Hello,

We build automated coffee counters for café chains, kiosks and barista schools and sell them from a catalogue. We need a six-axis collaborative robot arm that holds a portafilter: it takes coffee under the grinder, carries it level to the brewer, lifts it in, then tips out the puck and rinses. We expect to sell 500 a year.

It should carry 5 kg at the tool flange at full stretch and reach at least 800 mm from the shoulder axis to the flange. Repeatability should be ±0.1 mm. The three large joints should reach 100°/s and the wrist joints 200°/s. The base and the tool must each turn at least 300° both ways.

Staff work beside it without a fence. It must stop on contact, stay up when power fails, and let one person move it by hand to free someone. Its state should be visible from all round the counter. It gets steam, grounds and a hose, so IP66, with no cable lying along the arm.

The foot may take 200 mm across on the counter, supply plug excepted. With its tool the arm must stay under 30 kg, so that two people can install it.

Our cabinet gives 48 V, 350 W continuous and twice that for a second, plus earth, a CAN pair, two stop channels and a brake release line. The flange must follow ISO 9409-1-50-4-M6. The 58 mm portafilter has a flat tang, 32 mm wide and 11 mm thick, with two 5.5 mm holes 16 mm apart. After repair it must not go back upside down.

This is a premium product: reliability comes before price, but tooling has to suit the volume. We machine and assemble in house. Our regular suppliers cover sheet metal, forgings, plastics, extrusions, castings, rubber, gears, welding, finishing and electronics.

Regards

The designer's answer:

**What loads the arm**

The worst case is the arm held level at full stretch. I plan 900 mm from shoulder to flange, so 5 kg alone asks 5 × 9.81 × 0.9 = 44 N m at the shoulder. With the links, drives and tool added, I estimate 125 N m at the shoulder and 55 N m at the elbow, still to be tested. The arm's own weight is the larger share, so every kilogram far out matters.

**Six axes that reach over their own foot**

A gantry covering an 800 mm radius needs rails about 1.6 m long each way over a wet counter, which the 200 mm foot rules out. A four-axis arm with only upright joints can't tip out the puck. A jointed six-axis arm does both.

The links are 390 mm for the upper arm, 378 mm for the forearm and 132 mm from wrist centre to flange. The upper arm stands 137 mm beside the base axis, and the elbow brings the forearm back over that axis. A straight forearm would leave the wrist 110 mm off the roll axis. I bend the forearm 110 mm aside instead, so that the three wrist axes meet.

J5 turns far enough to fold the tool back onto the arm: in the pose drawn, the portafilter would be into J2's cap by 108°. The controller therefore bars the poses in which the tool would touch the arm.

**Gears without play, in three sizes**

One arcminute of backlash in a planetary gear is 0.23 mm at 800 mm, already over the ±0.1 mm asked. I take strain wave gears with a 19-bit encoder on each output. One step at 900 mm is 2π × 900 / 524,288 = 0.011 mm.

Continuous torque is motor torque × ratio × 0.8 efficiency:

- J1 and J2: 1.45 × 120 × 0.8 = 139 N m, with a gear peak of 217. J2 holds 125. J1 is upright and only accelerates the arm.
- J3: 0.75 × 100 × 0.8 = 60 N m, peak 107, against 55.
- J4 to J6: 0.42 × 100 × 0.8 = 33.6 N m, peak 70. J5 holds about 11. J4 holds the same plus the bent forearm, at most 2.9 kg × 9.81 × 0.11 = 3 N m. On J6, 5 kg held 100 mm off the axis asks 4.9.

One common size would be simpler to stock. But the shoulder's gear, motor, bearing and brake weigh 1.88 kg against 0.79 kg for the wrist's. Using them in J5 and J6 adds 2 × 1.09 × 9.81 × 0.768 = 16 N m at J2, which takes it past 139.

**Getting the torque out of a thin steel cup**

At its peak the shoulder gear pushes 217 / 0.015 = 14.5 kN round its 30 mm screw circle. At an ordinary friction of 0.15, each of eight M5 screws would have to clamp with 12 kN, which is close to what the screw bears. A friction shim at 0.6 brings that down to 3 kN. Four 4 mm dowels take over if it slips, at 14,500 / 4 / 12.6 = 288 MPa of shear. That asks for hardened pins (ISO 8734); the model still lists unhardened ISO 2338, which must change.

A crossed roller bearing in each joint takes thrust and bending together. The output flange is turned from 7075, and hard anodised because the joint's seal runs on it.

**Staying up when the power fails**

A spring-applied brake sits on each motor shaft, ahead of the gear. The brakes hold 1.8 × 120 = 216 N m, 1 × 100 = 100 N m and 0.5 × 100 = 50 N m at the joints. That is at least 1.7 times the load. But a brake that stops a moving arm loads the gear with its friction too: at 0.8 efficiency up to 216 / 0.8 = 270 N m at J1 and J2 and 125 at J3, past their peaks of 217 and 107. The gear maker must confirm that they bear this as a rare shock, or the brakes must be weaker. A release line opens one brake at a time.

**Cast links and housings**

The upper arm is a hollow A356 casting, 80 mm across at its waist with a 4.5 mm wall. At 125 N m the bending stress there is about 6.5 MPa. The forearm's 56 mm waist sees about 6 MPa at 55 N m. The gears' peaks raise these to 11 and 12 MPa, under a sixth of the 80 MPa or so at which A356 yields even as cast, so strength isn't the limit. The wall suits sand casting, and the large diameter gives stiffness. Welded tube would need the bent forearm built up from segments and straightened before boring.

At 500 of each a year the two links and the base are sand cast over cores. The six joint housings come in five shapes, are smaller, and are gravity die cast. Both routes leave stock on the mating seats and end faces, which are then machined.

**Joining links that get hosed**

Bolted flanges would stand proud and collect grounds. From the base to the tool flange, each connection is instead a stepped spigot in a sleeve, clocked by a dowel and held by radial countersunk screws. At the shoulder, sixteen M4 screws share 217 / 0.05 = 4.3 kN, or 271 N each. Where it bends the upper arm's foot instead, the worst placed bears 4 × 217 / (16 × 0.1) = 543 N, of the 3.5 kN or so that shears it. The screws lie between two O-rings and under a stretched silicone band, which two 1 mm aluminium half bands protect. The inner part of the spigot is 1 mm smaller in diameter, so its O-ring passes the screw holes without touching them.

**Caps that land on the housing**

Each joint opens under a moulded PC-ABS cap on a foam gasket. Screwing the cap hard to posts on the drive would put every length error of the drive into the gasket's 1 mm squeeze. Instead, eight ribs land on the housing's machined lip, and three springs of 36 N hold the cap there. Silicone plugs close the screw wells. A membrane vent in the base lets the arm breathe, so that it doesn't draw in water as it cools.

The base joint's cap carries a diffusing polycarbonate ring with twelve LEDs to show the arm's state.

**Wires through the middle**

The output tube of each drive is hollow, 16 mm inside at shoulder and elbow and 11 mm at the wrist. Loose fine-stranded wires run from board to board through it. Slip rings would add wear and length to every joint. A full turn falls on 135 mm of wire at J5 and J6: 360 / 0.135 = 2,670°/m, against an estimated limit of 2,990. The cabinet's continuous 350 / 48 = 7.3 A enters through a connector rated at 10 A.

**The portafilter holder**

The tool bolts to the standard flange. A stepped bar and a clamp strip grip the tang. The bar's 25 mm shank has a flat that passes a pin one way up only. An inductive sensor confirms that the shank is seated.

**Assembly and service**

The gear is closed first, with its cup still round and in plain view. The motor is then lowered in while its free shaft is turned, and the cam enters last. Housing, brake, encoder, plate and board follow. The arm is built from the base outward, threading wires at each joint. The elbow's board goes on only once that joint is mounted, because its leads come in through the neck. For service, a cap and its plugs come off to reach the board.

**Check against the brief**

- 5 kg at full stretch: to be tested. On the estimated loads J2 uses 125 of 139 N m and J3 55 of 60, so a tenth more load would already overtax J3.
- Reach: met, 900 mm where 800 are asked.
- Repeatability: to be tested. The encoder step is small enough; gear and link flexing are not yet measured.
- Speed: to be tested. At 100°/s J2's motor needs 1.45 × 209 / (1.5 × 9.5) × √3 = 37 V between phases, and at 200°/s the wrist motors need 38 V by the same sum, before winding losses. Beside people it is missed for now: the portafilter's far rim lies 312 mm beyond the flange, so the cap of 250 mm/s named below leaves J2 250 / 1,212 = 0.21 rad/s, or 12°/s, at full stretch, and J5 250 / 444 = 0.56 rad/s, or 32°/s.
- Turning 300° both ways: to be tested. Base and tool are free to turn 360°, but there the tool's wires have only about a tenth in hand, against an estimated limit.
- Mass: met, about 24 of 30 kg with the tool, partly estimated.
- Foot: met, 180 of 200 mm.
- IP66: to be tested. Many separate seals have to hold. Steam isn't part of IP66 and needs its own test.
- No cable along the arm: met. A 70 mm sensor lead is exposed at the tool.
- 48 V, 350 W: to be tested. J2 lifting the full load at 100°/s takes 125 × 1.75 / 0.8 = 273 W before motor losses, so the controller adds up the joints' power and slows those that move together, to stay within 350 W, or 700 W for a second.
- Stays up without power: met at rest, on the estimated loads. If power fails while the arm moves, it also depends on the gears bearing the brakes' shock, which their maker has yet to confirm.
- Moved by one person: to be tested. Lifting the loaded arm at full stretch takes 125 / 0.9 = 139 N plus the gear's friction, and a brake needs the cabinet's 48 V to open. So that someone can be freed in a power cut, a 48 V, 1 Ah battery pack with its charger must come with the arm and, if the buyer agrees, be wired to the cabinet; the model doesn't have it yet. The release button is to switch it onto the supply and the release line; until then the brakes stay shut. At an estimated 30 W for the boards and one brake it lasts 48 / 30 = 1.6 hours. An open brake also lets the arm sink onto that person, so the release line must short the joint's motor windings through its bridge to slow it; as designed, the bridges are dead then. Shorted windings drag on the lifting hand too, so its force and the sinking speed have to be measured with them shorted.
- Stops on contact: to be tested. It is sensed from motor current, which gear friction blurs. Beside people the controller caps the speed of every point of the arm at what measured contact forces allow, and at 250 mm/s until they are measured. Carrying the portafilter one metre then takes 4 s, which may lengthen each coffee. That speed alone doesn't prove a contact harmless, so the forces must be measured before the arm is released.
- State visible all round: missed from directly behind the upright upper arm, which hides the light. J2's cap faces that side, but someone who moves the arm by hand can swing the portafilter into it, and a glued light ring there could break and let water in. A place out of the tool's way, or a guard, has still to be worked out before the arm is released; the model has no second light. J1's own ring can be struck too: with the upper arm upright and J3 at 100°, it lies about 400 mm from the wrist centre, and the portafilter's middle 132 + 276 = 408 mm. It needs a guard as well, which the model doesn't have.
- Flange standard: met, four M6 on 50 mm, register 63 and recess 31.5. Portafilter tang: met, an 11 mm step in the 34 mm bar, with screws 16 mm apart.
- One way up: met for the bar, to be tested for the portafilter. Its tang is alike on both faces, and only a handle that is thicker below strikes the strip when turned over, so the buyer's own has to be tried.
- Reliability: not shown. The life of gears, bearings, seals and twisting wires has to be worked out from the buyer's cycles a day, not yet known.
- Price and tooling: not costed, so whether dies and moulds suit 500 arms a year is open until they are. About 470 screws, and bearings and seals made to order, are what the sealed, slim joints cost.

design.py (build123d, millimetres) builds the pieces and their assembly, and ends with product, the parts list, where each made piece names the folder of its shop programs. Its other words: bodies: what moves as one, the first standing still; joins: how the copies of a body hold; joints: a tree, each at 0 in the pose drawn; couples: gears, screws, belts and cables; order: each copy with the way it comes from, and how far; show: about six seconds of the product at work; stands: false if it is held, hung or bolted down; mounted: what a wall, door or bench holds; yearly: how many are made in a year; spec: the ratings, loads, sizes and flows of such a product; drives: what moves each axis; tools: tool points with their payload; unit: two parts of one bought reducer or screw; harnesses: wires and cables with their ends, holds and runs, cut to length. Part 1 of 4:

FILE: design.py
"""Six-axis collaborative arm, 5 kg, with a portafilter tool."""

import math
from collections import defaultdict
from functools import cache

from build123d import *


# ---------------------------------------------------------------- axes
SHOULDER_HEIGHT = 204.5
UPPER_ARM = 390
FOREARM = 378
HAND = 132  # wrist centre to flange face
POSE = (-13.5, 9.5, 127.5, 38, -54, -25)  # J1 to J6, from the arm pointing straight up
TRAVEL = (360, 360, 155, 360, 360, 360)
SPEED = (120, 120, 150, 225, 225, 225)
EFFICIENCY = 0.8  # of a strain wave gear

# ---------------------------------------------------------------- general
PITCH = {2: 0.4, 2.5: 0.45, 3: 0.5, 4: 0.7, 5: 0.8, 6: 1, 8: 1.25, 12: 1.75}
CLEAR = {2: 2.4, 2.5: 2.9, 3: 3.4, 4: 4.5, 5: 5.5, 6: 6.6, 8: 9}
CAP_HEAD = {2.5: 4.5, 3: 5.5, 4: 7, 5: 8.5, 6: 10}
BUTTON_HEAD = {2.5: (4.7, 1.4), 3: (5.7, 1.65), 4: (7.6, 2.2), 5: (9.5, 2.75)}
HEX_KEY = {2.5: 2, 3: 2.5, 4: 3, 5: 4, 6: 5}
SUNK_HEAD = 2.24  # ISO 10642 head, in thread diameters
SINK = 0.3  # a countersunk head lies this far under a round face
LEAD = 0.5  # lead-in chamfer
BREAK = 0.3  # of a cut edge that a hand meets
PLAY = 0.04  # comes off the diameter of a spigot
COUPLING_PLAY = 0.08  # likewise, on the large spigots that enter a housing
BOND = 0.04  # goes on the diameter of a seat that takes retaining compound
JOURNAL_FIT = 0.01  # k5, on a bearing's journal
CAM_FIT = 0.02  # n5 in H6, on the cam's seat
CAM_FLAT_PLAY = 0.3  # comes off the flats under the cam, so that the round seat alone centres it
SEAT_FIT = 0.01  # interference of the front bearing and of the end shield in their seats
PILOT_PLAY = 0.01  # h5 in H6, on the pilots that centre gear and carrier
TUBE_FIT = 0.03  # interference of the cable tube in the output flange
LINER_FIT = 0.1  # interference of the liner in the cable tube
DOWEL, DOWEL_LENGTH, DOWEL_DEPTH = 3, 8, 5  # clocks a coupling, a carrier or an end shield
DOWEL_HOLE, DOWEL_HOLE_DEPTH = 3.1, 4  # takes its free end
SHORT_THREAD = 7  # depth of a blind M3 thread
BOLTS = 8  # screws in a bolt circle
STAGGER = 180 / BOLTS

# ---------------------------------------------------------------- housings, caps and couplings
WALL = 5  # cast joint housings
LINK_WALL = 4.5  # cast links
NOSE = 32  # length over which a barrel narrows to its output end
BLEND = 10  # between neck and barrel
SLANT = 22  # of the cap's seam and end face
SLOPE = math.tan(math.radians(SLANT))
STRETCH = 1 / math.cos(math.radians(SLANT))
CAP_WALL = 2.2
LIP_HEIGHT, LIP_INSET, LIP_SHIFT, LIP_EASE = 3.6, 2.9, 1.15, 0.1  # locates the gasket, and stops the cap
RIBS, RIB, RIB_DRAFT = 8, 1, 0.5  # on which a cap lands on the lip
GASKET, GASKET_GAP = 3, 2  # closed-cell silicone foam, free and squeezed
GASKET_SHIFT, GASKET_EASE = 0.8, 0.3  # its outline follows the cap's rim
LEDGE, LEDGE_RECESS = 7, 2  # carries the drive; machined seat of its screws' heads
GAP = 1  # between a housing and the link that it turns
BAND = 1  # sheet of the bands
BAND_SEAL, BAND_SEAL_GAP = 1.2, 1  # silicone under a band, stretched and squeezed
BAND_PLAY = 0.2  # at a band's edges and ends
BAND_ANGLES = (90, 270)
SPIGOT_TAIL = 5  # beyond the band, with the inner O-ring
MOUTH_GROOVE = -1.8  # the outer O-ring, which keeps the screws and the fit dry
CORD, GROOVE_WIDTH, GROOVE_DEPTH, GROOVE_START = 1.5, 2, 1.2, 1  # O-ring
SEAL_STEP, STEP_LEAD = 1, 30  # a spigot's tail is smaller by this, so that its O-ring passes the sleeve's holes untouched; angle of the step
STEP_LENGTH = SEAL_STEP / 2 / math.tan(math.radians(STEP_LEAD))
THREAD_FLOOR = 4  # a spigot's wall behind its threads: their holes are blind, so that none passes the O-ring
RIM_RAMP = 8  # from a link's wall to its spigot's
WEB, WEB_REACH, WEB_ANGLE = 9, 8, 270  # cast behind a sleeve's floor, it takes the spigot's dowel
STOP = 3  # shoulder behind a spigot's seat
POST_RADIUS, POST_ANGLES = 16.5, (60, 180, 300)  # posts that carry a cap
POST_STEP = 10  # the posts on the neck's side are longer by this
POST_GAP = 1.2  # the cap stays clear of its posts, so that their height doesn't count in the gasket's squeeze
WELL, WELL_MOUTH, WELL_FLOOR, WELL_HOLE, WELL_WALL = 6.4, 8.5, 2, 4.5, 1.5  # for the cap's springs and screws
SHOULDER_SCREW, SHOULDER_SCREW_HEAD, SHOULDER_SCREW_THREAD = (4, 10), (8, 2), 4  # diameter and length
SPRING, SPRING_WIRE, SPRING_COILS, SPRING_FREE = 6, 0.9, 3, 9  # under each screw's head: 36 N
SPRING_FITTED = SHOULDER_SCREW[1] - POST_GAP - WELL_FLOOR
CAP_LIFT = 0.4  # a cap that is knocked stops on its screws' heads before the gasket opens
WELL_STEP = SPRING_FITTED - CAP_LIFT
PLUG_HEIGHT, PLUG_TOP = 4, 8.9  # free sizes, in silicone of 70 Shore A
PLUG_BEAD, PLUG_LAND = 9.4, 1.2  # diameter and width of the bead that seals
ROOT_RADIUS = 0.8  # inside corners of the mouldings
DRAFT = 1


class Coupling:
    """A spigot in a sleeve, clocked by a dowel in its end and held by radial screws, which lie between two O-rings and under a sealed band.
    The sleeve's mouth is at z = 0, the sleeve below."""

    def __init__(self, d, spigot, width, m, screw, count):
        self.d, self.spigot, self.width, self.m, self.screw = d, spigot, width, m, screw
        self.angles = [(k + 0.5) * 360 / count for k in range(count)]
        self.tail, self.step = spigot - SEAL_STEP, width - 1
        self.band = d - 2 * BAND
        self.sleeve = self.band - 2 * BAND_SEAL_GAP
        self.depth = width + SPIGOT_TAIL
        self.groove = -width - GROOVE_START - GROOVE_WIDTH / 2
        wall = (self.sleeve - spigot) / 2
        self.thread = math.ceil(2 * (screw + SINK - wall + 1.5 * PITCH[m])) / 2
        self.rim, self.pin_circle = self.thread + THREAD_FLOOR, spigot - 3 * DOWEL
        self.hole, self.countersink = m + 0.2, SUNK_HEAD * m + 2 * SINK


SHOULDER_COUPLING = Coupling(d=112, spigot=100, width=12, m=4, screw=10, count=16)
ELBOW_COUPLING = Coupling(d=100, spigot=88, width=12, m=4, screw=10, count=12)
FOREARM_COUPLING = Coupling(d=88, spigot=72, width=10, m=3, screw=10, count=12)
WRIST_COUPLING = Coupling(d=83, spigot=72, width=10, m=3, screw=8, count=12)

# ---------------------------------------------------------------- drives: z = 0 is the housing's output end, +z runs to the cap
SEAL, JOINT_SEAL = 4, 8  # widths of the grease seal and of the joint's two-lipped seal
LIP_GRIP = 0.8  # of the joint's seal, on the diameter
INNER_RING_FACE, OUTER_RING_FACE, FLANGE_BACK = 3, 5.5, 4.5
CARRIER_FLANGE, CARRIER_WALL = 4, 13
CARRIER_PIN_ANGLE, SHIELD_PIN_ANGLE = 180, 165
GEAR_PILOT, GEAR_SCREW, GEAR_SCREW_ANGLES = 2, (2.5, 8), (90, 270)  # join the rigid ring to the output bearing
CAM_SETBACK = 1  # the carrier finds its pilot so much before the cam's bearing meets the cup
CAM_NUT, CAM_PITCH = 5, 1
RELIEF, RELIEF_DEPTH, RELIEF_UNDER = 2, 0.7, 0.8  # behind the nut's thread; it reaches under the cam
BALL_WIDTH, RACE, BALL = 7, 1.9, 3.5  # shaft bearings
ROTOR_OVERHANG, AIR_GAP, SLOTS, POLES = 2, 0.6, 18, 20
SHIELD_SPIGOT, SHIELD, SHIM = 3, 7, 1
SHIELD_ANGLE, STANDOFF_ANGLE, BRAKE_ANGLE, READER_ANGLE = 15, 45, 0, 60  # first hole of each pattern
NOTCH_ANGLE, NOTCH_WIDTH, NOTCH_DEPTH = -20, 9, 9  # way out for the motor's leads
LEAD_GROOVE = 10  # in the end shield's rim: the leads lie in it while the motor passes the housing's throat
BRAKE_PILOT, READER_PILOT, READER_THREAD = 1.5, 1.5, 7
RING, READER, ENCODER_GAP = 3.5, 2, 0.5
RING_SCREW, RING_SCREW_ANGLES = 5, (160, 200)  # M2 set screws in an encoder ring, reached over the housing's low side
PLATE, BOARD_LIFT, BOARD = 3, 3, 1.6
CLINCH_HOLE = 4.2
FRICTION_SHIM = 0.1  # under the cup
PAD_ANGLE, PAD_RADIUS, PAD_SIZE = 258, 23, (12, 14)  # thermal pad under the power stage


class Rear:
    """What lies behind the gear, for one motor diameter."""

    def __init__(self, name, **sizes):
        self.name = name
        self.__dict__.update(sizes)
        self.tube_bore, self.tube_tail, self.shaft_bore = self.tube - 3, self.tube - 1, self.tube + 1
        self.nose, self.flats, self.ring_seat = self.journal - 1, self.journal - 2.5, self.journal - 3
        self.bush, self.hub = self.tube_tail + 2, self.tube + 1
        self.circle, self.register = (self.stator + self.d) / 2, self.stator + 0.5
        self.nut, self.tube_head, self.liner = self.nose + 8, self.hub + 4, self.hub + 1


ARM_REAR = Rear("Arm", d=82, stator=70, stator_bore=51, rotor_bore=40, winding=5, rim=2, journal=25, ball=37, bearing=6805, seal=32, tube=19,
                brake=68, brake_length=14, brake_circle=60, brake_screw=14, brake_grams=(255, 32), ring=44, standoff=25, board=84, grip=3.3, v_ring=(4, 6), wire="AWG18", lift=24,
                sockets={"tube power": (-3, 22), "neck power": (28, 0), "motor": (15, -25), "tube data": (16, 0), "neck data": (10, 32),
                         "encoder": (-18, 28), "brake": (-27, -12), "thermistor": (27, -19), "light": (-25, -1)},
                leads={"motor": NOTCH_ANGLE, "thermistor": NOTCH_ANGLE, "brake": 250, "encoder": 112},
                cuts={"tube power": 36, "neck power": 85, "motor": 115, "tube data": 39, "neck data": 67, "encoder": 58, "brake": 72, "thermistor": 85})
WRIST_REAR = Rear("Wrist", d=64, stator=50, stator_bore=35, rotor_bore=26, winding=4, rim=1.6, journal=20, ball=32, bearing=6804, seal=26, tube=14,
                  brake=48, brake_length=11, brake_circle=42, brake_screw=12, brake_grams=(105, 14), ring=34, standoff=22, board=68, grip=2.6, v_ring=(3, 4.5), wire="AWG20", lift=22,
                  sockets={"tube power": (-0.5, 18.5), "neck power": (23, 0), "motor": (15.5, -20.5), "tube data": (13, 0), "neck data": (8, 27),
                           "encoder": (-15, 22.5), "brake": (-27, 0), "thermistor": (22, -18.5)},
                  leads={"motor": NOTCH_ANGLE, "thermistor": NOTCH_ANGLE, "brake": 210, "encoder": 155},
                  cuts={"tube power": 33, "neck power": 75, "motor": 107, "tube data": 36, "neck data": 62, "encoder": 62, "brake": 75, "thermistor": 80})


class Drive:
    """One size of joint: gear, output bearing and motor, and the heights at which its parts lie.
    torque: the motor's, without end; mean and peak: what the gear bears on average and at each start and stop."""

    def __init__(self, name, rear, coupling, **sizes):
        self.name, self.rear, self.coupling = name, rear, coupling
        self.__dict__.update(sizes)
        self.rated = math.floor(min(self.torque * self.ratio * EFFICIENCY, self.mean))
        self.pilot = self.race + 7
        self.gear_circle, self.angles = self.pilot + 6, [(k + 0.5) * 360 / self.count for k in range(self.count)]
        self.track = coupling.spigot + SEAL_STEP
        self.ring_front = self.ring_back - self.ring_width
        self.shaft_front, self.cam_seat = self.ring_front - CAM_NUT, self.ring_front + RELIEF_UNDER
        self.ledge = self.ring_front + CARRIER_FLANGE
        self.head_seat = self.ledge + LEDGE
        self.cup_face = self.ring_back - self.cup
        self.cup_seat = self.cup_face - FRICTION_SHIM
        self.pin, self.pin_depth = self.boss_pin[0], 1.5 * self.boss_pin[0]
        self.wall = self.ring_back + CARRIER_WALL
        self.stack_front = self.wall + 1 + rear.winding
        self.stack_back = self.stack_front + self.stack
        self.end = self.stack_back + rear.winding + 1 + SHIELD_SPIGOT
        self.shield = self.end + SHIELD
        self.brake_back = self.shield + rear.brake_length
        self.motor_ring = self.brake_back + ENCODER_GAP
        self.reader_back = self.motor_ring + RING + ENCODER_GAP + READER
        self.output_ring = self.reader_back + ENCODER_GAP
        self.plate = self.shield + rear.standoff
        self.board = self.plate + PLATE + BOARD_LIFT
        self.board_top = self.board + BOARD


SHOULDER = Drive("Shoulder", ARM_REAR, SHOULDER_COUPLING, frame=25, ratio=120, mean=140, peak=217, teeth=63.5, cup=32, boss=40, boss_circle=30, boss_m=5, boss_screw=16, boss_pin=(4, 10),
                 ring=85, ring_width=10, ring_back=34, m=4, count=12, body=90, dish=-11,
                 bearing=108, bearing_bore=68, race=84, bearing_back=19, outer_circle=100, outer_screw=25, inner_circle=76, inner_m=4,
                 stack=21, torque=1.45, amps=9.5, brake_torque=1.8, gear_grams=(397, 84, 126), motor_grams=(303, 127), bearing_grams=(330, 230))
ELBOW = Drive("Elbow", ARM_REAR, ELBOW_COUPLING, frame=20, ratio=100, mean=64, peak=107, teeth=50.8, cup=29, boss=32, boss_circle=26, boss_m=3, boss_screw=12, boss_pin=(3, 8),
              ring=70, ring_width=7.5, ring_back=30, m=3, count=12, body=82, dish=-11,
              bearing=96, bearing_bore=54, race=72, bearing_back=18, outer_circle=90, outer_screw=20, inner_circle=62, inner_m=4,
              stack=10, torque=0.75, amps=7.2, brake_torque=1, gear_grams=(266, 56, 84), motor_grams=(193, 72), bearing_grams=(275, 200))
WRIST = Drive("Wrist", WRIST_REAR, WRIST_COUPLING, frame=17, ratio=100, mean=51, peak=70, teeth=43.2, cup=28, boss=27.2, boss_circle=21, boss_m=3, boss_screw=12, boss_pin=(3, 8),
              ring=60, ring_width=6.5, ring_back=27, m=3, count=8, body=64, dish=-10,
              bearing=80, bearing_bore=46, race=60, bearing_back=16.5, outer_circle=73, outer_screw=20, inner_circle=52, inner_m=3,
              stack=14, torque=0.42, amps=4.4, brake_torque=0.5, gear_grams=(165, 30, 45), motor_grams=(113, 49), bearing_grams=(155, 118))
CUP_BOSS = 5  # thickness
CUP_PINS, CUP_PIN_PLAY = 4, 0.1  # dowels between the cup's screws: they clock shim and cup, and take the torque if these slip
TUBE_HEAD = 4
LINER_DEPTH, LINER_FLANGE, LINER_BELL = 3, 2, 3.5
GROMMET_HEIGHT, GROMMET_GRIP = 19, 3  # it grips the wires high over the board, which adds to the length that twists


class Cap:
    """Rows (height over the seam, x of the centre, radius) and the radius of the end's edge."""

    def __init__(self, name, rows, edge):
        self.name, self.rows, self.edge = name, rows, edge
        self.r, self.rise = rows[0][2], rows[-1][0]


CAP_FOOT = GASKET_GAP * STRETCH
SHOULDER_CAP = Cap("Shoulder", ((CAP_FOOT, 0, 60), (30, -5, 53), (60, -13, 42)), 12)
ELBOW_CAP = Cap("Elbow", ((CAP_FOOT, 0, 55), (29, -4, 49), (58, -11, 39)), 11)
WRIST_CAP = Cap("Wrist", ((CAP_FOOT, 0, 47), (25, -3, 42), (50, -7, 34)), 10)


class Housing:
    """A barrel along z with a neck along +x. axis: z of the neck; neck: x at which its band starts; seam: z of the cap's seam on the barrel's axis."""

    def __init__(self, name, drive, cap, coupling, nose, axis, neck, root, seam, post):
        self.name, self.drive, self.cap, self.coupling = name, drive, cap, coupling
        self.nose, self.axis, self.neck, self.root, self.seam, self.post = nose, axis, neck, root, seam, post
        self.r = cap.r
        self.mouth = neck + coupling.width
        self.neck_plane = Plane((self.mouth, 0, axis), x_dir=(0, 0, 1), z_dir=(1, 0, 0))
        self.seam_plane = Plane(Pos(0, 0, seam) * Rot(0, -SLANT, 0))


SHOULDER_HOUSING = Housing("Shoulder housing", SHOULDER, SHOULDER_CAP, SHOULDER_COUPLING, nose=114, axis=62, neck=62, root=115, seam=96, post=8)
ELBOW_HOUSING = Housing("Elbow housing", ELBOW, ELBOW_CAP, ELBOW_COUPLING, nose=102, axis=58, neck=57, root=104, seam=99, post=25)
ROLL_HOUSING = Housing("Forearm roll housing", WRIST, WRIST_CAP, ELBOW_COUPLING, nose=89, axis=54, neck=66, root=84, seam=95, post=18)
BEND_HOUSING = Housing("Wrist bend housing", WRIST, WRIST_CAP, WRIST_COUPLING, nose=85, axis=50, neck=49, root=88, seam=85, post=8)
HAND_HOUSING = Housing("Tool roll housing", WRIST, WRIST_CAP, WRIST_COUPLING, nose=85, axis=58, neck=49, root=88, seam=95, post=18)
ARM_OFFSET = SHOULDER_HOUSING.mouth + GAP + SHOULDER_HOUSING.axis
WRIST_OFFSET = HAND_HOUSING.mouth + GAP + BEND_HOUSING.axis

# ---------------------------------------------------------------- light ring: rows as for a cap
COLLAR_ROWS = ((CAP_FOOT, 0, 60), (24, -4, 55), (47, -9, 47))
LIGHT_ROWS = (COLLAR_ROWS[-1], (58, -12, 43))
LID_ROWS = (LIGHT_ROWS[-1], (61, -13, 41))
LIGHT_BOARD = (80, 64)  # outside and inside
LIGHT_SCREW_RADIUS, LIGHT_SCREW_ANGLES = 36, (75, 195, 285)
LIGHT_BOSS, LIGHT_PILOT = (5, 3), 1.7
LIGHT_SOCKET_ANGLE = 255
LIGHT_RIB = 1.2  # locates ring and lid
GATE, GATE_ROOM = 3, 0.8  # a sprue's root, and the room over its vestige
COLLAR_GATE_RADIUS, LID_GATE_AT, LID_STUB = 43, (-48, 9), 4  # stubs inside the light ring take the gates
TAB_WIDTH, TAB_THICKNESS, TAB_REACH, TAB_PLAY = 5, 1.8, 4, 0.3  # inside the light ring: it takes the gate, and clocks the lid

# ---------------------------------------------------------------- base and links
BASE_TOP = SHOULDER_HEIGHT - SHOULDER_HOUSING.axis - GAP
BASE_TURN = 20
BASE_BORE = 92
FOOT, FOOT_HEIGHT, FOOT_CONE, FOOT_CIRCLE, FOOT_PIN = 180, 14, 8, 156, 6
COVER, COVER_RIM, COVER_RECESS, COVER_CIRCLE, COVER_SCREWS = 120, 3, 7, 110, 6
COVER_GROOVE, COVER_TOP = 11, 14  # heights of its O-ring and its upper face
COVER_THREAD, INLET_THREAD = 6, 5
TIE_POST, TIE_POST_AT, EARTH_HEIGHT, EARTH_AT = 50, (-5, 0), 15, (22, -22)
INLET_HEIGHT, INLET_FLAT = 106, 54
INLET_BORE, INLET_SIZE, INLET_HOLES = 22, (28, 40), 30  # bulkhead housing of a heavy-duty connector, size 3A
VENT_HEIGHT, VENT_SEAT = 60, 28  # under the connector
VENT_THREAD, VENT_PITCH, VENT_TAIL, VENT_HEAD = 12, 1.5, 7, (16, 6)
UPPER_ARM_LENGTH = UPPER_ARM - SHOULDER_HOUSING.mouth - ELBOW_HOUSING.mouth
UPPER_ARM_ROWS = ((0, SHOULDER_COUPLING.d), (18, 98), (45, 87), (85, 81), (130, 80), (184, 82), (221, 89), (UPPER_ARM_LENGTH, ELBOW_COUPLING.d))  # z, diameter
FOREARM_START = ROLL_HOUSING.axis + GAP
FOREARM_LENGTH = FOREARM - FOREARM_START - BEND_HOUSING.mouth
FOREARM_ROWS = ((FOREARM_COUPLING.width, 0, FOREARM_COUPLING.d, 0), (35, 3, 80, 9), (71, 15, 69, 22), (122, 45, 60, 32), (174, 80, 56, 32),
                (210, 100, 58, 21), (240, 109, 68, 7), (FOREARM_LENGTH, WRIST_OFFSET, WRIST_COUPLING.d, 0))  # z, x, diameter, lean

# ---------------------------------------------------------------- tool flange: z = 0 is the mouth of its sleeve, +z runs to the tool
FLANGE_START = HAND_HOUSING.axis + GAP
FLANGE_PLATE = 12
FLANGE_LENGTH = HAND - FLANGE_START - FLANGE_PLATE
FLANGE_FOOT, FLANGE_NECK, FLANGE_CONE = 81, 68, (26, 48)
FLANGE_BLEND, FLANGE_EDGE = 40, 1.5
FLANGE_ROOM, FLANGE_FLOOR, FLANGE_PILOT, FLANGE_PILOT_DEPTH = 58, 15, 40, 3
FLANGE_RECESS = FLANGE_PILOT_DEPTH + 0.3  # the pilot's end stays clear, so that the plate seats on its sealed face alone
ISO_REGISTER, ISO_CIRCLE, ISO_RECESS, ISO_DEPTH, ISO_PIN = 63, 50, 31.5, 6.5, 6  # ISO 9409-1-50-4-M6
ISO_PIN_DEPTH = 7
PLATE_CIRCLE, PLATE_THREAD = 23, 8.5
PLATE_COUNTERBORE = (7.5, 4.2)  # the screws' heads lie under the recess's floor
PLATE_SEAL = 58  # bore of the O-ring under the plate
PLATE_PIN = (4, 5)  # clocks the flange plate: diameter, and depth on each side
SOCKET_HEIGHT, SOCKET_SEAT, SOCKET_POCKET = 24, 36, (22, 15)
SOCKET_NUT = (10, 2.5)  # across flats and high
TOOL_BOARD, TOOL_BOARD_CIRCLE, TOOL_SPACER = 54, 44, 3
TOOL_SOCKETS = {"power": (1, -15), "data": (-8.5, -19), "socket": (12, 0)}
TOOL_BOARD_ANGLES, TOOL_POST = (180, 300, 60), 22  # the first fixing is a post, to which the bus is tied

# ---------------------------------------------------------------- tool: z = 0 is the flange face, +x points down
ADAPTER, ADAPTER_LENGTH, ADAPTER_WEB, ADAPTER_PILOT, ADAPTER_BORE = 62, 42, 8, 3, 26
ADAPTER_COUNTERBORE = 10.4
ADAPTER_SLOT = (ISO_PIN + 1.5, ISO_PIN + PLAY)  # radial, so that the flange's pin only clocks the adapter and the pilot centres it
TOOL_D, TOOL_SHOULDER, TOOL_NECK, TOOL_NECK_SPAN = 68, 52, 46, (68, 74)
TOOL_COLLAR, TOOL_COLLAR_START, TOOL_LENGTH, TOOL_EDGE = 58, 82, 122, 4
TOOL_BLENDS = (20, 4, 8)  # shoulder, neck and collar
TOOL_ROOM = (54, 54)  # diameter and depth
TOOL_SCREW_HEIGHT, TOOL_SCREW_ANGLES, TOOL_PIN_HEIGHT = 37, (66, 114, 246, 294), 110
SKIRT, SKIRT_PLAY, SKIRT_GROOVE = 11, 0.1, -8  # the tool body covers the flange plate, and seals on its register
SHANK, SHANK_START, SHANK_GROOVE = 25, 11, 118  # the shank's end lies over the sensor
KEY_FLAT, KEY_END, KEY_HEIGHT, KEY_PIN, KEY_PLAY = 10, 35, 31, (4, 20), 0.3  # a flat on the shank passes a pin in the adapter one way up only
BAR, BAR_END, BAR_TOP, BAR_BOTTOM, BAR_STEP = 34, 192, -6, 15, 5
TANG, TANG_START, TANG_SCREWS = 32, 160, (168, 184)
STRIP_THICKNESS, STRIP_WIDTH, STRIP_SPAN, STRIP_SCREW = 8, 24, (124, 196), 138
STRIP_CORNER, STRIP_COUNTERBORE = 4, (10, 3)
BASKET_AT, BASKET, BASKET_BORE, BASKET_TOP, BASKET_BOTTOM = 276, 68, 60, -22, 10  # 58 mm portafilter
THUMB_REST_AT = 218
SENSOR_HEIGHT, SENSOR_ANGLE, SENSOR_LENGTH, SENSOR_GAP = 12, 0, 25, 0.5
SENSOR_SEAT, SENSOR_SPOT, SENSOR_NUT = 33.2, 14, (11, 3.5)  # spot face, from the axis and across; its sealing nut, across flats and high

ABOVE, BELOW = (Align.CENTER, Align.CENTER, Align.MIN), (Align.CENTER, Align.CENTER, Align.MAX)


# ================================================================ features
def outline(*corners):
    """Half section (r, z) of a round piece from its corners (diameter, z) or (diameter, z, chamfer)."""
    spots, points = [Vector(c[0] / 2, c[1]) for c in corners], []
    for k, (corner, spot) in enumerate(zip(corners, spots)):
        ends = [spot + (other - spot).normalized() * corner[2] for other in (spots[k - 1], spots[(k + 1) % len(spots)])] if len(corner) > 2 else [spot]
        points += [(p.X, p.Y) for p in ends if (p.X, p.Y) not in points]
    return points


def turned(points, mode=Mode.ADD, blends=()):
    """Revolves a half section about z. blends: (diameter, z, radius) of the corners that are rounded."""
    with BuildSketch(Plane.XZ) as section:
        Polygon(*points, align=None)
        for d, z, radius in blends:
            fillet(section.vertices().sort_by_distance((d / 2, z, 0))[0], radius)
    return revolve(section.sketch, axis=Axis.Z, mode=mode)


def ring(outside, inside, start, end, mode=Mode.ADD):
    return turned(outline((inside, start), (outside, start), (outside, end), (inside, end)), mode)


def bore(d, depth):
    """A flat-bottomed hole, down from the current locations."""
    Cylinder(d / 2, depth, align=BELOW, mode=Mode.SUBTRACT)


def drill_depth(m, thread):
    return thread + 2 * PITCH[m]


def tapped(m, thread):
    """A blind thread with its core hole."""
    bore(m, thread)
    bore(m - PITCH[m], drill_depth(m, thread))


def reamed(d, depth):
    """A blind dowel hole with its pilot hole."""
    bore(d, depth)
    bore(d - 0.2, depth + 0.5)


def spaced(count, first=0):
    return [first + k * 360 / count for k in range(count)]


def radial(d, z, angles):
    """Places on a cylinder, each with its z pointing outward."""
    return [Rot(0, 0, a) * Pos(d / 2, 0, z) * Rot(0, 90, 0) for a in angles]


def circle(d, z, angles):
    return [Rot(0, 0, a) * Pos(d / 2, 0, z) for a in angles]


FLIP = Rot(180, 0, 0)


def under(d, z, angles):
    """A bolt circle that is worked from below."""
    return [place * FLIP for place in circle(d, z, angles)]


def coupling_pin(c):
    """Where the dowel passes a sleeve's floor."""
    return circle(c.pin_circle, -c.depth, [WEB_ANGLE])[0]


def web(c, stock=0):
    """A segment across a sleeve's throat."""
    with BuildPart() as segment:
        with Locations(Pos(0, 0, -c.depth - WEB)):
            Cylinder(c.spigot / 2 + 1, WEB + stock, align=ABOVE)
        split(bisect_by=Plane(radial(c.spigot - 2 * WEB_REACH, 0, [WEB_ANGLE])[0]))
    return segment.part


def sleeve(c, at):
    """Machines the female half of a coupling: band seat, bore, countersunk holes, dowel hole and the band's threads."""
    with Locations(at):
        add(sleeve_cut(c), mode=Mode.SUBTRACT)
    wall = (c.sleeve - c.spigot) / 2 + 1
    with BuildPart() as hole:
        turned(outline((0, -wall), (c.hole, -wall), (c.hole, (c.hole - c.countersink) / 2), (c.countersink + 1, 0.5), (0, 0.5)))
    with Locations(*[at * p for p in radial(c.sleeve, -c.width / 2, c.angles)]):
        add(hole.part, mode=Mode.SUBTRACT)
    with Locations(at * coupling_pin(c)):
        bore(DOWEL_HOLE, DOWEL_HOLE_DEPTH)
    with Locations(*[at * p for p in radial(c.sleeve, -c.width / 2, BAND_ANGLES)]):
        bore(2.5, wall)


@cache
def sleeve_cut(c):
    with BuildPart() as cut:
        ring(c.d + 16, c.sleeve, -c.width, 1)
        turned(outline((0, -c.depth), *seat_corners(c), (c.spigot, -LEAD), (c.spigot + 2 * LEAD, 0), (0, 0)))
    return cut.part


def seat_corners(c, mouth=0, up=1):
    """A sleeve's stepped bore, from its floor toward its mouth."""
    return [(d, mouth - up * deep) for d, deep in ((c.tail, c.depth), (c.tail, c.step + STEP_LENGTH), (c.spigot, c.step))]


def spigot_corners(c, length, mouth=0, up=1):
    """A stepped spigot, from its end toward the sleeve's mouth."""
    tail, step = c.tail - COUPLING_PLAY, c.step - LEAD
    return [(tail, mouth - up * length, LEAD), (tail, mouth - up * (step + LEAD)), (c.spigot - COUPLING_PLAY, mouth - up * step)]


def o_ring_bore(c):
    return c.tail - 2 * GROOVE_DEPTH


def grooves(c):
    """Root diameter and height of a spigot's outer and inner O-ring groove."""
    return (c.spigot - 2 * GROOVE_DEPTH, MOUTH_GROOVE), (o_ring_bore(c), c.groove)


def spigot(c, at):
    """Machines the male half of a coupling: O-ring grooves, radial threads and dowel hole."""
    for root, z in grooves(c):
        with BuildPart() as groove:
            ring(c.spigot + 1, root, z - GROOVE_WIDTH / 2, z + GROOVE_WIDTH / 2)
        with Locations(at):
            add(groove.part, mode=Mode.SUBTRACT)
    with Locations(*[at * p for p in radial(c.spigot, -c.width / 2, c.angles)]):
        tapped(c.m, c.thread)
    with Locations(at * coupling_pin(c) * FLIP):
        reamed(DOWEL, DOWEL_DEPTH)


def slant_plane(height, x=0):
    """A plane parallel to a cap's seam, at that height over it."""
    return Plane(Pos(x, 0, height + x * SLOPE) * Rot(0, -SLANT, 0))


def slanted(rows, edge=0):
    """A body lofted through slanted sections that look round along z; edge rounds its end."""
    with BuildPart() as body:
        for height, x, r in rows:
            with BuildSketch(slant_plane(height, x)):
                Ellipse(r * STRETCH, r)
        loft()
        if edge:
            fillet(body.faces().filter_by(GeomType.PLANE).sort_by(Axis.Z)[-1].edges(), edge)
    return body.part


def inset(rows, wall, floor=0):
    """The rows of the room inside a slanted body, under an end wall of that thickness."""
    (h0, x0, r0), (h1, x1, r1) = rows[-2:]
    back = floor * STRETCH / (h1 - h0)
    return [(h, x, r - wall) for h, x, r in (*rows[:-1], (h1 - floor * STRETCH, x1 + (x0 - x1) * back, r1 + (r0 - r1) * back))]


# ================================================================ joint housings
@cache
def housing_skin(h):
    """Barrel and neck, blended, and longer than the finished housing at all three ends."""
    c, far = h.coupling, h.seam + h.r
    with BuildPart() as skin:
        with BuildSketch(Plane.XZ.rotated((0, 0, 180))):
            with BuildLine():
                nose = TangentArc((h.r, NOSE), (h.nose / 2, 0), tangent=(0, -1))
                tip = nose @ 1 + (nose % 1) * 12
                Polyline(nose @ 1, tip, (0, tip.Y), (0, far), (h.r, far), (h.r, NOSE))
            make_face()
        revolve(axis=Axis.Z)
        with Locations(h.neck_plane.offset(-h.mouth)):
            reach = h.mouth + 6
            Cone(h.root / 2, (h.root + (c.d - h.root) * reach / h.neck) / 2, reach, align=ABOVE)
        fillet(skin.edges().filter_by(GeomType.BSPLINE), BLEND)
    return skin.part


@cache
def housing_room(h, stock=0):
    """What the core leaves open, with stock on the bores that are machined; it runs out through all three ends."""
    s, c, out, shelf = h.drive, h.coupling, 30, h.drive.head_seat + LEDGE_RECESS
    with BuildPart() as branch:
        wide = min(h.root, c.d) - 2 * WALL
        seat = c.spigot - 2 * STOP
        turned(outline((0, -h.mouth), (wide, -h.mouth), (wide, -c.depth - 9), (seat, -c.depth - 4), (seat, out), (0, out)))
        add(web(c, 1 + stock), mode=Mode.SUBTRACT)
    with BuildPart() as room:
        with Locations(h.neck_plane):
            add(branch.part)
        Cylinder(h.r - 1.5, shelf, align=ABOVE, mode=Mode.SUBTRACT)
        seat, throat, inside, far = s.bearing - 2 * stock, s.body + 2 - 2 * stock, 2 * (h.r - WALL), h.seam + h.r
        turned(outline((0, -out), (seat, -out), (seat, s.ledge - stock, stock), (throat, s.ledge - stock), (throat, shelf),
                       (inside, shelf, 2), (inside, far), (0, far)))
    return room.part


def lip_axes(r):
    """Half axes of the lip that locates the cap."""
    return (r - LIP_INSET) * STRETCH - LIP_EASE, r - LIP_INSET


def housing(h):
    s = h.drive
    with BuildPart() as case:
        add(housing_skin(h))
        split(bisect_by=Plane.XY, keep=Keep.TOP)
        split(bisect_by=h.neck_plane, keep=Keep.BOTTOM)
        split(bisect_by=h.seam_plane.offset(LIP_HEIGHT), keep=Keep.BOTTOM)
        add(housing_room(h), mode=Mode.SUBTRACT)
        with BuildSketch(h.seam_plane):  # gasket seat round the lip
            Circle(2 * h.r)
            with Locations((LIP_SHIFT, 0)):
                Ellipse(*lip_axes(h.r), mode=Mode.SUBTRACT)
        extrude(amount=LIP_HEIGHT + 1, mode=Mode.SUBTRACT)
        Cone(s.bearing / 2 + LEAD, s.bearing / 2 - LEAD, 2 * LEAD, align=ABOVE, mode=Mode.SUBTRACT)
        ring(s.bearing, s.body, s.head_seat, s.head_seat + 3 * LEDGE_RECESS, Mode.SUBTRACT)
        with Locations(*under(s.outer_circle, s.ledge, s.angles)):
            bore(CLEAR[s.m], LEDGE)
        with Locations(*under(s.outer_circle, s.ledge, [CARRIER_PIN_ANGLE])):
            bore(DOWEL_HOLE, LEDGE)
        sleeve(h.coupling, h.neck_plane.location)
    return case.part


def make_shoulder_housing():
    return housing(SHOULDER_HOUSING)


def make_elbow_housing():
    return housing(ELBOW_HOUSING)


def make_forearm_roll_housing():
    return housing(ROLL_HOUSING)


def make_wrist_bend_housing():
    return housing(BEND_HOUSING)


def make_tool_roll_housing():
    return housing(HAND_HOUSING)


# ================================================================ caps and light ring
def posts(h):
    """(x, y, length, height of the cap's boss over the seam's centre) of each post that carries the cap."""
    spots = [(POST_RADIUS * math.cos(math.radians(a)), POST_RADIUS * math.sin(math.radians(a))) for a in POST_ANGLES]
    return [(x, y, length, h.drive.board_top + length + POST_GAP - h.seam) for x, y in spots for length in [h.post + POST_STEP * (x > 0)]]


def drafted(d, length, mode=Mode.ADD):
    """A cone that widens upward from the current locations."""
    Cone(d / 2, d / 2 + length * math.tan(math.radians(DRAFT)), length, align=ABOVE, mode=mode)


def cap_bosses(h, rise):
    with BuildPart() as bosses:
        for d, start in ((WELL, 0), (WELL_MOUTH, WELL_STEP)):
            with Locations(*[(x, y, top + start) for x, y, _, top in posts(h)]):
                drafted(d + 2 * WELL_WALL, 20)
        split(bisect_by=slant_plane(rise - 1.5), keep=Keep.BOTTOM)
    return bosses.part


def cap_wells(h):
    with BuildPart() as wells:
        with Locations(*[(x, y, top + WELL_FLOOR) for x, y, _, top in posts(h)]):
            drafted(WELL, 20)
            with Locations((0, 0, WELL_STEP)):
                drafted(WELL_MOUTH, 20)
            Cylinder(WELL_HOLE / 2, WELL_FLOOR, align=BELOW)
    return wells.part


def stop_ribs(r, lean=0):
    """They land on the housing's lip, and so set the gasket's squeeze. lean: of the mould's draw."""
    with BuildPart() as rib:
        with BuildSketch(Plane.XY.offset(-LIP_HEIGHT)):
            Rectangle(2 * WALL, RIB, align=(Align.MIN, Align.CENTER))
        extrude(amount=60, taper=-RIB_DRAFT)
    landing = LIP_HEIGHT * STRETCH
    with BuildPart() as ribs:
        for angle in spaced(RIBS, 180 / RIBS):
            foot = Vector(r - WALL - LEAD, 0).rotate(Axis.Z, angle)
            with Locations(Pos(foot.X, foot.Y, landing + foot.X * SLOPE) * Rot(0, -lean, 0) * Rot(0, 0, angle)):
                add(rib.part)
        split(bisect_by=slant_plane(landing))
    return ribs.part


def cap_room(h):
    with BuildPart() as room:
        add(slanted(inset(h.cap.rows, CAP_WALL, CAP_WALL), h.cap.edge - CAP_WALL))
        add(cap_bosses(h, h.cap.rise), mode=Mode.SUBTRACT)
        fillet([edge for face in room.faces() for wire in face.inner_wires() for edge in wire.edges()], ROOT_RADIUS)
        add(stop_ribs(h.r), mode=Mode.SUBTRACT)
    return room.part


def cap_skin(h):
    with BuildPart() as skin:
        add(slanted(h.cap.rows, h.cap.edge))
        add(cap_wells(h), mode=Mode.SUBTRACT)
    return skin.part


def cap(h):
    with BuildPart() as shell:
        add(cap_skin(h))
        add(cap_room(h), mode=Mode.SUBTRACT)
    return shell.part


def make_shoulder_cap():
    return cap(SHOULDER_HOUSING)


def make_elbow_cap():
    return cap(ELBOW_HOUSING)


def make_wrist_cap():
    return cap(HAND_HOUSING)


def gasket_axes(c):
    """Half axes and x of the centre, of its outline and of its hole."""
    return (c.r * STRETCH - GASKET_EASE, c.r, GASKET_SHIFT), (*lip_axes(c.r), LIP_SHIFT)


def gasket(c):
    with BuildPart() as seal:
        with BuildSketch():
            for (a, b, x), mode in zip(gasket_axes(c), (Mode.ADD, Mode.SUBTRACT)):
                with Locations((x, 0)):
                    Ellipse(a, b, mode=mode)
        extrude(amount=GASKET)
    return seal.part


def make_shoulder_gasket():
    return gasket(SHOULDER_CAP)


def make_elbow_gasket():
    return gasket(ELBOW_CAP)


def make_wrist_gasket():
    return gasket(WRIST_CAP)


def make_cap_spring():
    """Holds a cap down on its stop ribs."""
    with BuildPart() as spring:
        ring(SPRING, SPRING - 2 * SPRING_WIRE, 0, SPRING_FITTED)
    return spring.part


def make_screw_plug():
    """Seals a screw's well, flush with the cap's end. Its bead is square to the well, so that the squeeze doesn't tip it; pushed in, it stops on the screw's head."""
    bead, step = LEAD + PLUG_LAND - PLUG_HEIGHT, (PLUG_BEAD - PLUG_TOP) / 2
    with BuildPart() as plug:
        turned(outline((0, -PLUG_HEIGHT), (PLUG_BEAD, -PLUG_HEIGHT, LEAD), (PLUG_BEAD, bead), (PLUG_TOP, bead + step), (PLUG_TOP, PLUG_HEIGHT), (0, PLUG_HEIGHT)))
        split(bisect_by=slant_plane(0), keep=Keep.BOTTOM)
    return plug.part


LIGHT_PLANE = slant_plane(*COLLAR_ROWS[-1][:2])  # collar, light ring and light board are drawn on this plane
COLLAR_GATE = Pos(COLLAR_GATE_RADIUS, 0, LIGHT_BOSS[1])
LID_GATE = Pos(*LID_GATE_AT, LID_ROWS[0][0] + LID_GATE_AT[0] * SLOPE - LID_STUB) * FLIP
LID_TAB = slant_plane(*LID_ROWS[0][:2]).location * Pos((LID_ROWS[0][2] - CAP_WALL) * STRETCH - TAB_REACH, 0, 0)
RING_GATE = LIGHT_PLANE.location.inverse() * LID_TAB


def light_rib(row, start, end, wall=LIGHT_RIB):
    """An oval rib that fits inside the light ring."""
    r = row[2] - CAP_WALL - 0.6
    with BuildSketch(Plane.XY.offset(start)) as rib:
        Ellipse(r * STRETCH, r)
        Ellipse(r * STRETCH - wall, r - wall, mode=Mode.SUBTRACT)
    extrude(rib.sketch, amount=end - start)


def collar_skin():
    with BuildPart() as skin:
        add(LIGHT_PLANE.to_local_coords(slanted(COLLAR_ROWS)))
        light_rib(LIGHT_ROWS[0], 0, LIGHT_RIB)
        with Locations(*circle(2 * LIGHT_SCREW_RADIUS, 0, LIGHT_SCREW_ANGLES)):
            Cone(LIGHT_BOSS[0] / 2 + 0.1, LIGHT_BOSS[0] / 2, LIGHT_BOSS[1], align=ABOVE)
        with Locations(COLLAR_GATE * FLIP):
            drafted(GATE, LIGHT_BOSS[1])
    return skin.part


def collar_room():
    with BuildPart() as room:
        add(LIGHT_PLANE.to_local_coords(slanted(inset(COLLAR_ROWS, CAP_WALL, CAP_WALL), ROOT_RADIUS)))
        add(LIGHT_PLANE.to_local_coords(stop_ribs(SHOULDER_CAP.r, SLANT)), mode=Mode.SUBTRACT)
        Cone(LIGHT_BOARD[1] / 2 + 0.2, LIGHT_BOARD[1] / 2, 2 * CAP_WALL, align=BELOW)
        with Locations(*circle(2 * LIGHT_SCREW_RADIUS, LIGHT_BOSS[1], LIGHT_SCREW_ANGLES)):
            Cylinder(LIGHT_PILOT / 2, 6, align=BELOW)
    return room.part


def make_light_collar():
    with BuildPart() as collar:
        add(collar_skin())
        add(collar_room(), mode=Mode.SUBTRACT)
    return collar.part


def light_skin():
    return LIGHT_PLANE.to_local_coords(slanted(LIGHT_ROWS))


def light_room():
    with BuildPart() as room:
        add(LIGHT_PLANE.to_local_coords(slanted(inset(LIGHT_ROWS, CAP_WALL))))
        with BuildSketch(Plane(RING_GATE * Pos(TAB_REACH / 2, 0, 0))):
            SlotCenterToCenter(TAB_REACH, TAB_WIDTH)
            Rectangle(TAB_REACH, TAB_WIDTH, align=(Align.MIN, Align.CENTER))
        extrude(amount=-TAB_THICKNESS, mode=Mode.SUBTRACT)
    return room.part


def make_light_ring():
    with BuildPart() as lens:
        add(light_skin())
        add(light_room(), mode=Mode.SUBTRACT)
    return lens.part


def gate_pocket():
    """In the lid, over the vestige of the light ring's gate."""
    height, x = LID_ROWS[0][0], LID_TAB.position.X
    return slanted(((height, x, GATE), (height + GATE_ROOM * STRETCH, x, GATE - LEAD)))


def lid_body():
    height, x, r = LID_ROWS[0]
    rib = r - CAP_WALL - 0.15
    with BuildPart() as body:
        add(slanted(((height - 2, x, rib - 0.1), (height, x, rib))))
        add(slanted(((height - 2, x, rib - LIGHT_RIB - 0.1), (height, x, rib - LIGHT_RIB - 0.2))), mode=Mode.SUBTRACT)
        with Locations(LID_TAB * Pos(TAB_REACH, 0, 0)):
            Box(2 * TAB_REACH, TAB_WIDTH + 2 * TAB_PLAY, 2 * TAB_REACH, mode=Mode.SUBTRACT)
        add(slanted(LID_ROWS))
        add(cap_bosses(SHOULDER_HOUSING, LID_ROWS[-1][0]))
        with Locations(LID_GATE * FLIP):
            drafted(GATE, LID_STUB + 1)
    return body.part


def make_light_lid():
    with BuildPart() as lid:
        add(lid_body())
        add(cap_wells(SHOULDER_HOUSING), mode=Mode.SUBTRACT)
        add(gate_pocket(), mode=Mode.SUBTRACT)
    return lid.part


# ================================================================ bands
def band_arc(c):
    return 180 - math.degrees(4 * BAND_PLAY / c.band)


def band(c):
    """One half of the band that guards the seal over a coupling's screws; its middle lies on +x."""
    with BuildPart() as half:
        with BuildSketch(Plane.XZ.rotated((0, 0, -band_arc(c) / 2))):
            with Locations(((c.band + BAND) / 2, 0)):
                Rectangle(BAND, c.width - 2 * BAND_PLAY)
        revolve(axis=Axis.Z, revolution_arc=band_arc(c))
        with Locations(*radial(c.d, 0, [0])):
            bore(CLEAR[2.5], 2 * BAND)
    return half.part


def make_shoulder_band():
    return band(SHOULDER_COUPLING)


def make_elbow_band():
    return band(ELBOW_COUPLING)


def make_forearm_band():
    return band(FOREARM_COUPLING)


def make_wrist_band():
    return band(WRIST_COUPLING)


# ================================================================ base and links
def base_outline():
    c = SHOULDER_COUPLING
    return outline((COVER + 1, 0, LEAD), (FOOT, 0, 1), (FOOT, FOOT_HEIGHT, 2), (c.d + 2 * FOOT_CONE, FOOT_HEIGHT), (c.d, FOOT_HEIGHT + FOOT_CONE),
                   (c.d, BASE_TOP - c.width, BREAK), (c.sleeve, BASE_TOP - c.width), (c.sleeve, BASE_TOP), (c.spigot, BASE_TOP, LEAD),
                   *seat_corners(c, BASE_TOP)[::-1], (BASE_BORE, BASE_TOP - c.depth), (BASE_BORE, COVER_TOP + 1), (c.tail, COVER_TOP + 1),
                   (c.tail, COVER_RECESS, 1), (COVER + 1, COVER_RECESS))


FOOT_BOLTS, FOOT_PINS = spaced(4, 45), spaced(2, 90)
FOOT_HOLES = ((CLEAR[8], FOOT_BOLTS), (FOOT_PIN, FOOT_PINS))
INLET = radial(2 * INLET_FLAT, INLET_HEIGHT, [0])[0] * Rot(0, 0, 90)  # the mouth looks sideways, so that hood, gland and cable pass over the foot
INLET_SCREWS = [INLET * Pos(0, side * INLET_HOLES / 2) for side in (-1, 1)]
VENT = radial(2 * INLET_FLAT, VENT_HEIGHT, [0])[0]


def make_base():
    with BuildPart() as base:
        turned(base_outline())
        with Locations((0, 0, BASE_TOP)):
            add(web(SHOULDER_COUPLING))
        sleeve(SHOULDER_COUPLING, Pos(0, 0, BASE_TOP))
        for d, angles in FOOT_HOLES:
            with Locations(*circle(FOOT_CIRCLE, FOOT_HEIGHT, angles), *under(FOOT_CIRCLE, 0, angles)):
                CounterSinkHole(d / 2, d / 2 + LEAD, FOOT_HEIGHT, 90)
        with Locations(*under(COVER_CIRCLE, COVER_RECESS, spaced(COVER_SCREWS))):
            tapped(3, COVER_THREAD)
        with Locations(INLET):  # seat of the connector
            Box(FOOT, INLET_SIZE[1] + 2, 5, align=ABOVE, mode=Mode.SUBTRACT)
            bore(INLET_BORE, 12)
        with Locations(*INLET_SCREWS):
            tapped(3, INLET_THREAD)
        with Locations(VENT):  # M12 x 1.5
            Box(VENT_SEAT, FOOT, 5, align=ABOVE, mode=Mode.SUBTRACT)
            bore(VENT_THREAD, 12)
    return base.part


def cover_outline():
    seat = SHOULDER_COUPLING.tail - COUPLING_PLAY
    return outline((0, COVER_RECESS - COVER_RIM), (COVER, COVER_RECESS - COVER_RIM, LEAD), (COVER, COVER_RECESS, LEAD), (seat, COVER_RECESS), (seat, COVER_TOP, LEAD), (0, COVER_TOP))


def make_base_cover():
    """Sealed on its spigot, so that its rim lies on bare metal and earths the base."""
    with BuildPart() as cover:
        turned(cover_outline())
        ring(COVER, o_ring_bore(SHOULDER_COUPLING), COVER_GROOVE - GROOVE_WIDTH / 2, COVER_GROOVE + GROOVE_WIDTH / 2, Mode.SUBTRACT)
        with Locations(*circle(COVER_CIRCLE, COVER_RECESS, spaced(COVER_SCREWS))):
            bore(CLEAR[3], COVER_RIM)
        with Locations(*[(*at, COVER_TOP) for at in (TIE_POST_AT, EARTH_AT)]):
            tapped(3, SHORT_THREAD)
    return cover.part


def link_spigot(c, at):
    """The spigot on a link's end; the link's shoulder stops it 0.5 short of the seat's floor."""
    with BuildPart() as stub:
        turned(outline((0, LEAD - c.depth), *spigot_corners(c, c.depth - LEAD), (c.spigot - COUPLING_PLAY, 0), (0, 0)))
    with Locations(at):
        add(stub.part)


UPPER_ARM_ENDS = ((SHOULDER_COUPLING, Location()), (ELBOW_COUPLING, Pos(0, 0, UPPER_ARM_LENGTH) * FLIP))


def waisted(rows, before=(), after=()):
    """A round body whose outline flows through rows (z, diameter), with straight steps before and after."""
    with BuildPart() as body:
        with BuildSketch(Plane.XZ):
            with BuildLine():
                Spline(*[(d / 2, z) for z, d in rows])
                top, bottom = [rows[-1], *after], [*before, rows[0]]
                Polyline(*[(d / 2, z) for z, d in (*top, (top[-1][0], 0), (bottom[0][0], 0), *bottom)])
            make_face()
        revolve(axis=Axis.Z)
    return body.part

def upper_arm_room():
    low, high = (c.spigot - 2 * c.rim for c, _ in UPPER_ARM_ENDS)
    rows, top = [(z, d - 2 * LINK_WALL) for z, d in UPPER_ARM_ROWS[1:-1]], UPPER_ARM_LENGTH
    with BuildPart() as room:
        add(waisted(rows, before=[(-50, low), (0, low), (RIM_RAMP, low + 2 * RIM_RAMP)], after=[(top - RIM_RAMP, high + 2 * RIM_RAMP), (top, high), (top + 50, high)]))
        fillet([edge for edge in room.edges().filter_by(GeomType.CIRCLE) if round(edge.arc_center.Z) in (RIM_RAMP, top - RIM_RAMP)], 5)
    return room.part


def make_upper_arm():
    with BuildPart() as link:
        add(waisted(UPPER_ARM_ROWS))
        for c, at in UPPER_ARM_ENDS:
            link_spigot(c, at)
        add(upper_arm_room(), mode=Mode.SUBTRACT)
        for c, at in UPPER_ARM_ENDS:
            spigot(c, at)
    return link.part


FOREARM_ROOT = FLIP
FOREARM_TIP = Pos(WRIST_OFFSET, 0, FOREARM_LENGTH) * FLIP


def swept(rows):
    """A body lofted through round sections (z, x, diameter, lean)."""
    with BuildPart() as body:
        for z, x, d, lean in rows:
            with BuildSketch(Plane(Pos(x, 0, z) * Rot(0, lean, 0))):
                Circle(d / 2)
        loft()
    return body.part


def forearm_room():
    root, tip = FOREARM_COUPLING.spigot - 2 * STOP, WRIST_COUPLING.spigot - 2 * WRIST_COUPLING.rim
    rows = [(z, x, d - 2 * LINK_WALL, lean) for z, x, d, lean in FOREARM_ROWS[1:-1]]
    with BuildPart() as room:
        add(swept([(FOREARM_COUPLING.depth + 2, 0, root, 0), *rows, (FOREARM_LENGTH - RIM_RAMP, WRIST_OFFSET, tip + 10, 0), (FOREARM_LENGTH, WRIST_OFFSET, tip, 0)]))
        extrude(room.faces().filter_by(GeomType.PLANE).sort_by(Axis.Z)[-1], amount=50)
        with Locations((0, 0, FOREARM_COUPLING.depth + 2)):
            Cylinder(root / 2, 50, align=BELOW)
    return room.part


def make_forearm():
    with BuildPart() as link:
        add(swept(FOREARM_ROWS))
        Cylinder(FOREARM_COUPLING.sleeve / 2, FOREARM_COUPLING.width, align=ABOVE)
        link_spigot(WRIST_COUPLING, FOREARM_TIP)
        add(forearm_room(), mode=Mode.SUBTRACT)
        with Locations(FOREARM_ROOT):
            add(web(FOREARM_COUPLING))
        sleeve(FOREARM_COUPLING, FOREARM_ROOT)
        spigot(WRIST_COUPLING, FOREARM_TIP)
    return link.part


# ================================================================ made parts of the drives
def carrier_outline(s, stock=0):
    """stock: on the front bearing's seat."""
    r = s.rear
    seal, room, seat = s.ring_back + 1, r.stator - r.rim, r.ball - SEAT_FIT - stock
    waist = [(s.body, s.ring_back + 4), (r.d, s.ring_back + 8)] if s.body > r.d else []
    flange, register = s.bearing - 0.3, s.end - SHIELD_SPIGOT - LEAD
    return outline((s.ring, s.ring_front, LEAD), (flange, s.ring_front, 0.3), (flange, s.ledge, LEAD), (s.body, s.ledge), *waist, (r.d, s.end, LEAD),
                   (r.register, s.end, LEAD), (r.register, register), (r.stator + BOND, register - LEAD), (r.stator + BOND, s.stack_front), (room, s.stack_front), (room, s.wall),
                   (seat, s.wall, LEAD), (seat, s.wall - BALL_WIDTH), (r.seal - 1, s.wall - BALL_WIDTH), (r.seal - 1, seal + SEAL),
                   (r.seal, seal + SEAL), (r.seal, seal, LEAD), (s.ring, seal))


def carrier(s):
    """Centred on the rigid ring, it holds the grease seal, the front bearing, the stator and the end shield in line."""
    with BuildPart() as part:
        turned(carrier_outline(s))
        with Locations(*under(s.outer_circle, s.ring_front, s.angles)):
            bore(CLEAR[s.m], CARRIER_FLANGE)
        with Locations(*under(s.outer_circle, s.ring_front, [CARRIER_PIN_ANGLE])):
            bore(DOWEL, CARRIER_FLANGE)
        with Locations(*circle(s.rear.circle, s.end, [SHIELD_PIN_ANGLE])):
            reamed(DOWEL, DOWEL_DEPTH)
        with Locations(*circle(s.rear.circle, s.end, spaced(4, SHIELD_ANGLE))):
            tapped(3, SHORT_THREAD)
        with Locations(*circle(s.rear.circle, s.end, [NOTCH_ANGLE])):
            Box(12, NOTCH_WIDTH, NOTCH_DEPTH, align=BELOW, mode=Mode.SUBTRACT)
    return part.part


def make_shoulder_stator_carrier():
    return carrier(SHOULDER)


def make_elbow_stator_carrier():
    return carrier(ELBOW)


def make_wrist_stator_carrier():
    return carrier(WRIST)


def output_outline(s):
    c, hub = s.coupling, s.rear.hub
    front, dish, skirt = -GAP - c.depth, c.pin_circle - DOWEL - 2, JOINT_SEAL - LEAD
    return outline((dish, front, 0.3), *spigot_corners(c, c.depth, -GAP), (c.spigot - COUPLING_PLAY, -GAP), (s.track, 0), (s.track, skirt, 0.3), (s.pilot + 1, skirt, 0.3),
                   (s.pilot + 1, FLANGE_BACK), (s.race, FLANGE_BACK, 0.3), (s.race, INNER_RING_FACE),
                   (s.teeth + 2, INNER_RING_FACE), (s.teeth + 2, s.cup_seat), (hub, s.cup_seat), (hub, s.dish, LEAD), (dish, s.dish))


def cup_pins(s, z):
    return circle(s.boss_circle, z, spaced(CUP_PINS, STAGGER))


def output_flange(s):
    """Joins cup and output bearing to the next link. The seal's track is larger than the spigot, whose holes the lips pass untouched."""
    with BuildPart() as part:
        turned(output_outline(s))
        with Locations(*under(s.inner_circle, s.dish, spaced(BOLTS))):
            bore(CLEAR[s.inner_m], INNER_RING_FACE - s.dish)
        with Locations(*under(s.boss_circle, s.dish, spaced(BOLTS))):
            bore(s.boss_m, s.cup_seat - s.dish)
        with Locations(*cup_pins(s, s.cup_seat)):
            reamed(s.pin, s.pin_depth)
        spigot(s.coupling, Pos(0, 0, -GAP))
    return part.part


def make_shoulder_output_flange():
    return output_flange(SHOULDER)


def make_elbow_output_flange():
    return output_flange(ELBOW)


def make_wrist_output_flange():
    return output_flange(WRIST)


def tube_outline(s):
    r = s.rear
    front, tail, seat, pilot = s.dish - TUBE_HEAD, s.plate + PLATE, r.hub + TUBE_FIT, r.hub - PILOT_PLAY
    return outline((r.tube_bore, front + LINER_DEPTH, 0.3), (r.liner, front + LINER_DEPTH), (r.liner, front, 0.3), (r.tube_head, front, 0.3),
                   (r.tube_head, s.dish), (seat, s.dish), (seat, s.cup_face - 2), (pilot, s.cup_face - 0.5),
                   (pilot, s.cup_face + CUP_BOSS), (r.tube, s.cup_face + CUP_BOSS + 1), (r.tube, s.output_ring), (r.tube_tail - PLAY, s.output_ring),
                   (r.tube_tail - PLAY, tail, 0.3), (r.tube_bore, tail, 0.3))


def cable_tube(s):
    """Guards the wires, centres the cup, and carries the output's angle back to the encoder."""
    with BuildPart() as part:
        turned(tube_outline(s))
    return part.part


def make_shoulder_cable_tube():
    return cable_tube(SHOULDER)


def make_elbow_cable_tube():
    return cable_tube(ELBOW)


def make_wrist_cable_tube():
    return cable_tube(WRIST)


def liner_outline(r):
    shank = r.liner + LINER_FIT
    return outline((r.tube_bore, -LINER_FLANGE), (r.tube_head, -LINER_FLANGE, 0.3), (r.tube_head, 0), (shank, 0), (shank, LINER_DEPTH - 0.2, 0.3), (r.tube_bore, LINER_DEPTH - 0.2, 0.3))


def liner_blends(r):
    return [(r.tube_bore, -LINER_FLANGE, LINER_BELL)]


def tube_liner(r):
    """A bell mouth over which the wires leave the cable tube."""
    with BuildPart() as part:
        turned(liner_outline(r), blends=liner_blends(r))
    return part.part


def make_arm_tube_liner():
    return tube_liner(ARM_REAR)


def make_wrist_tube_liner():
    return tube_liner(WRIST_REAR)


def journals(s):
    return (s.ring_back, s.wall), (s.end - SHIELD_SPIGOT, s.shield)
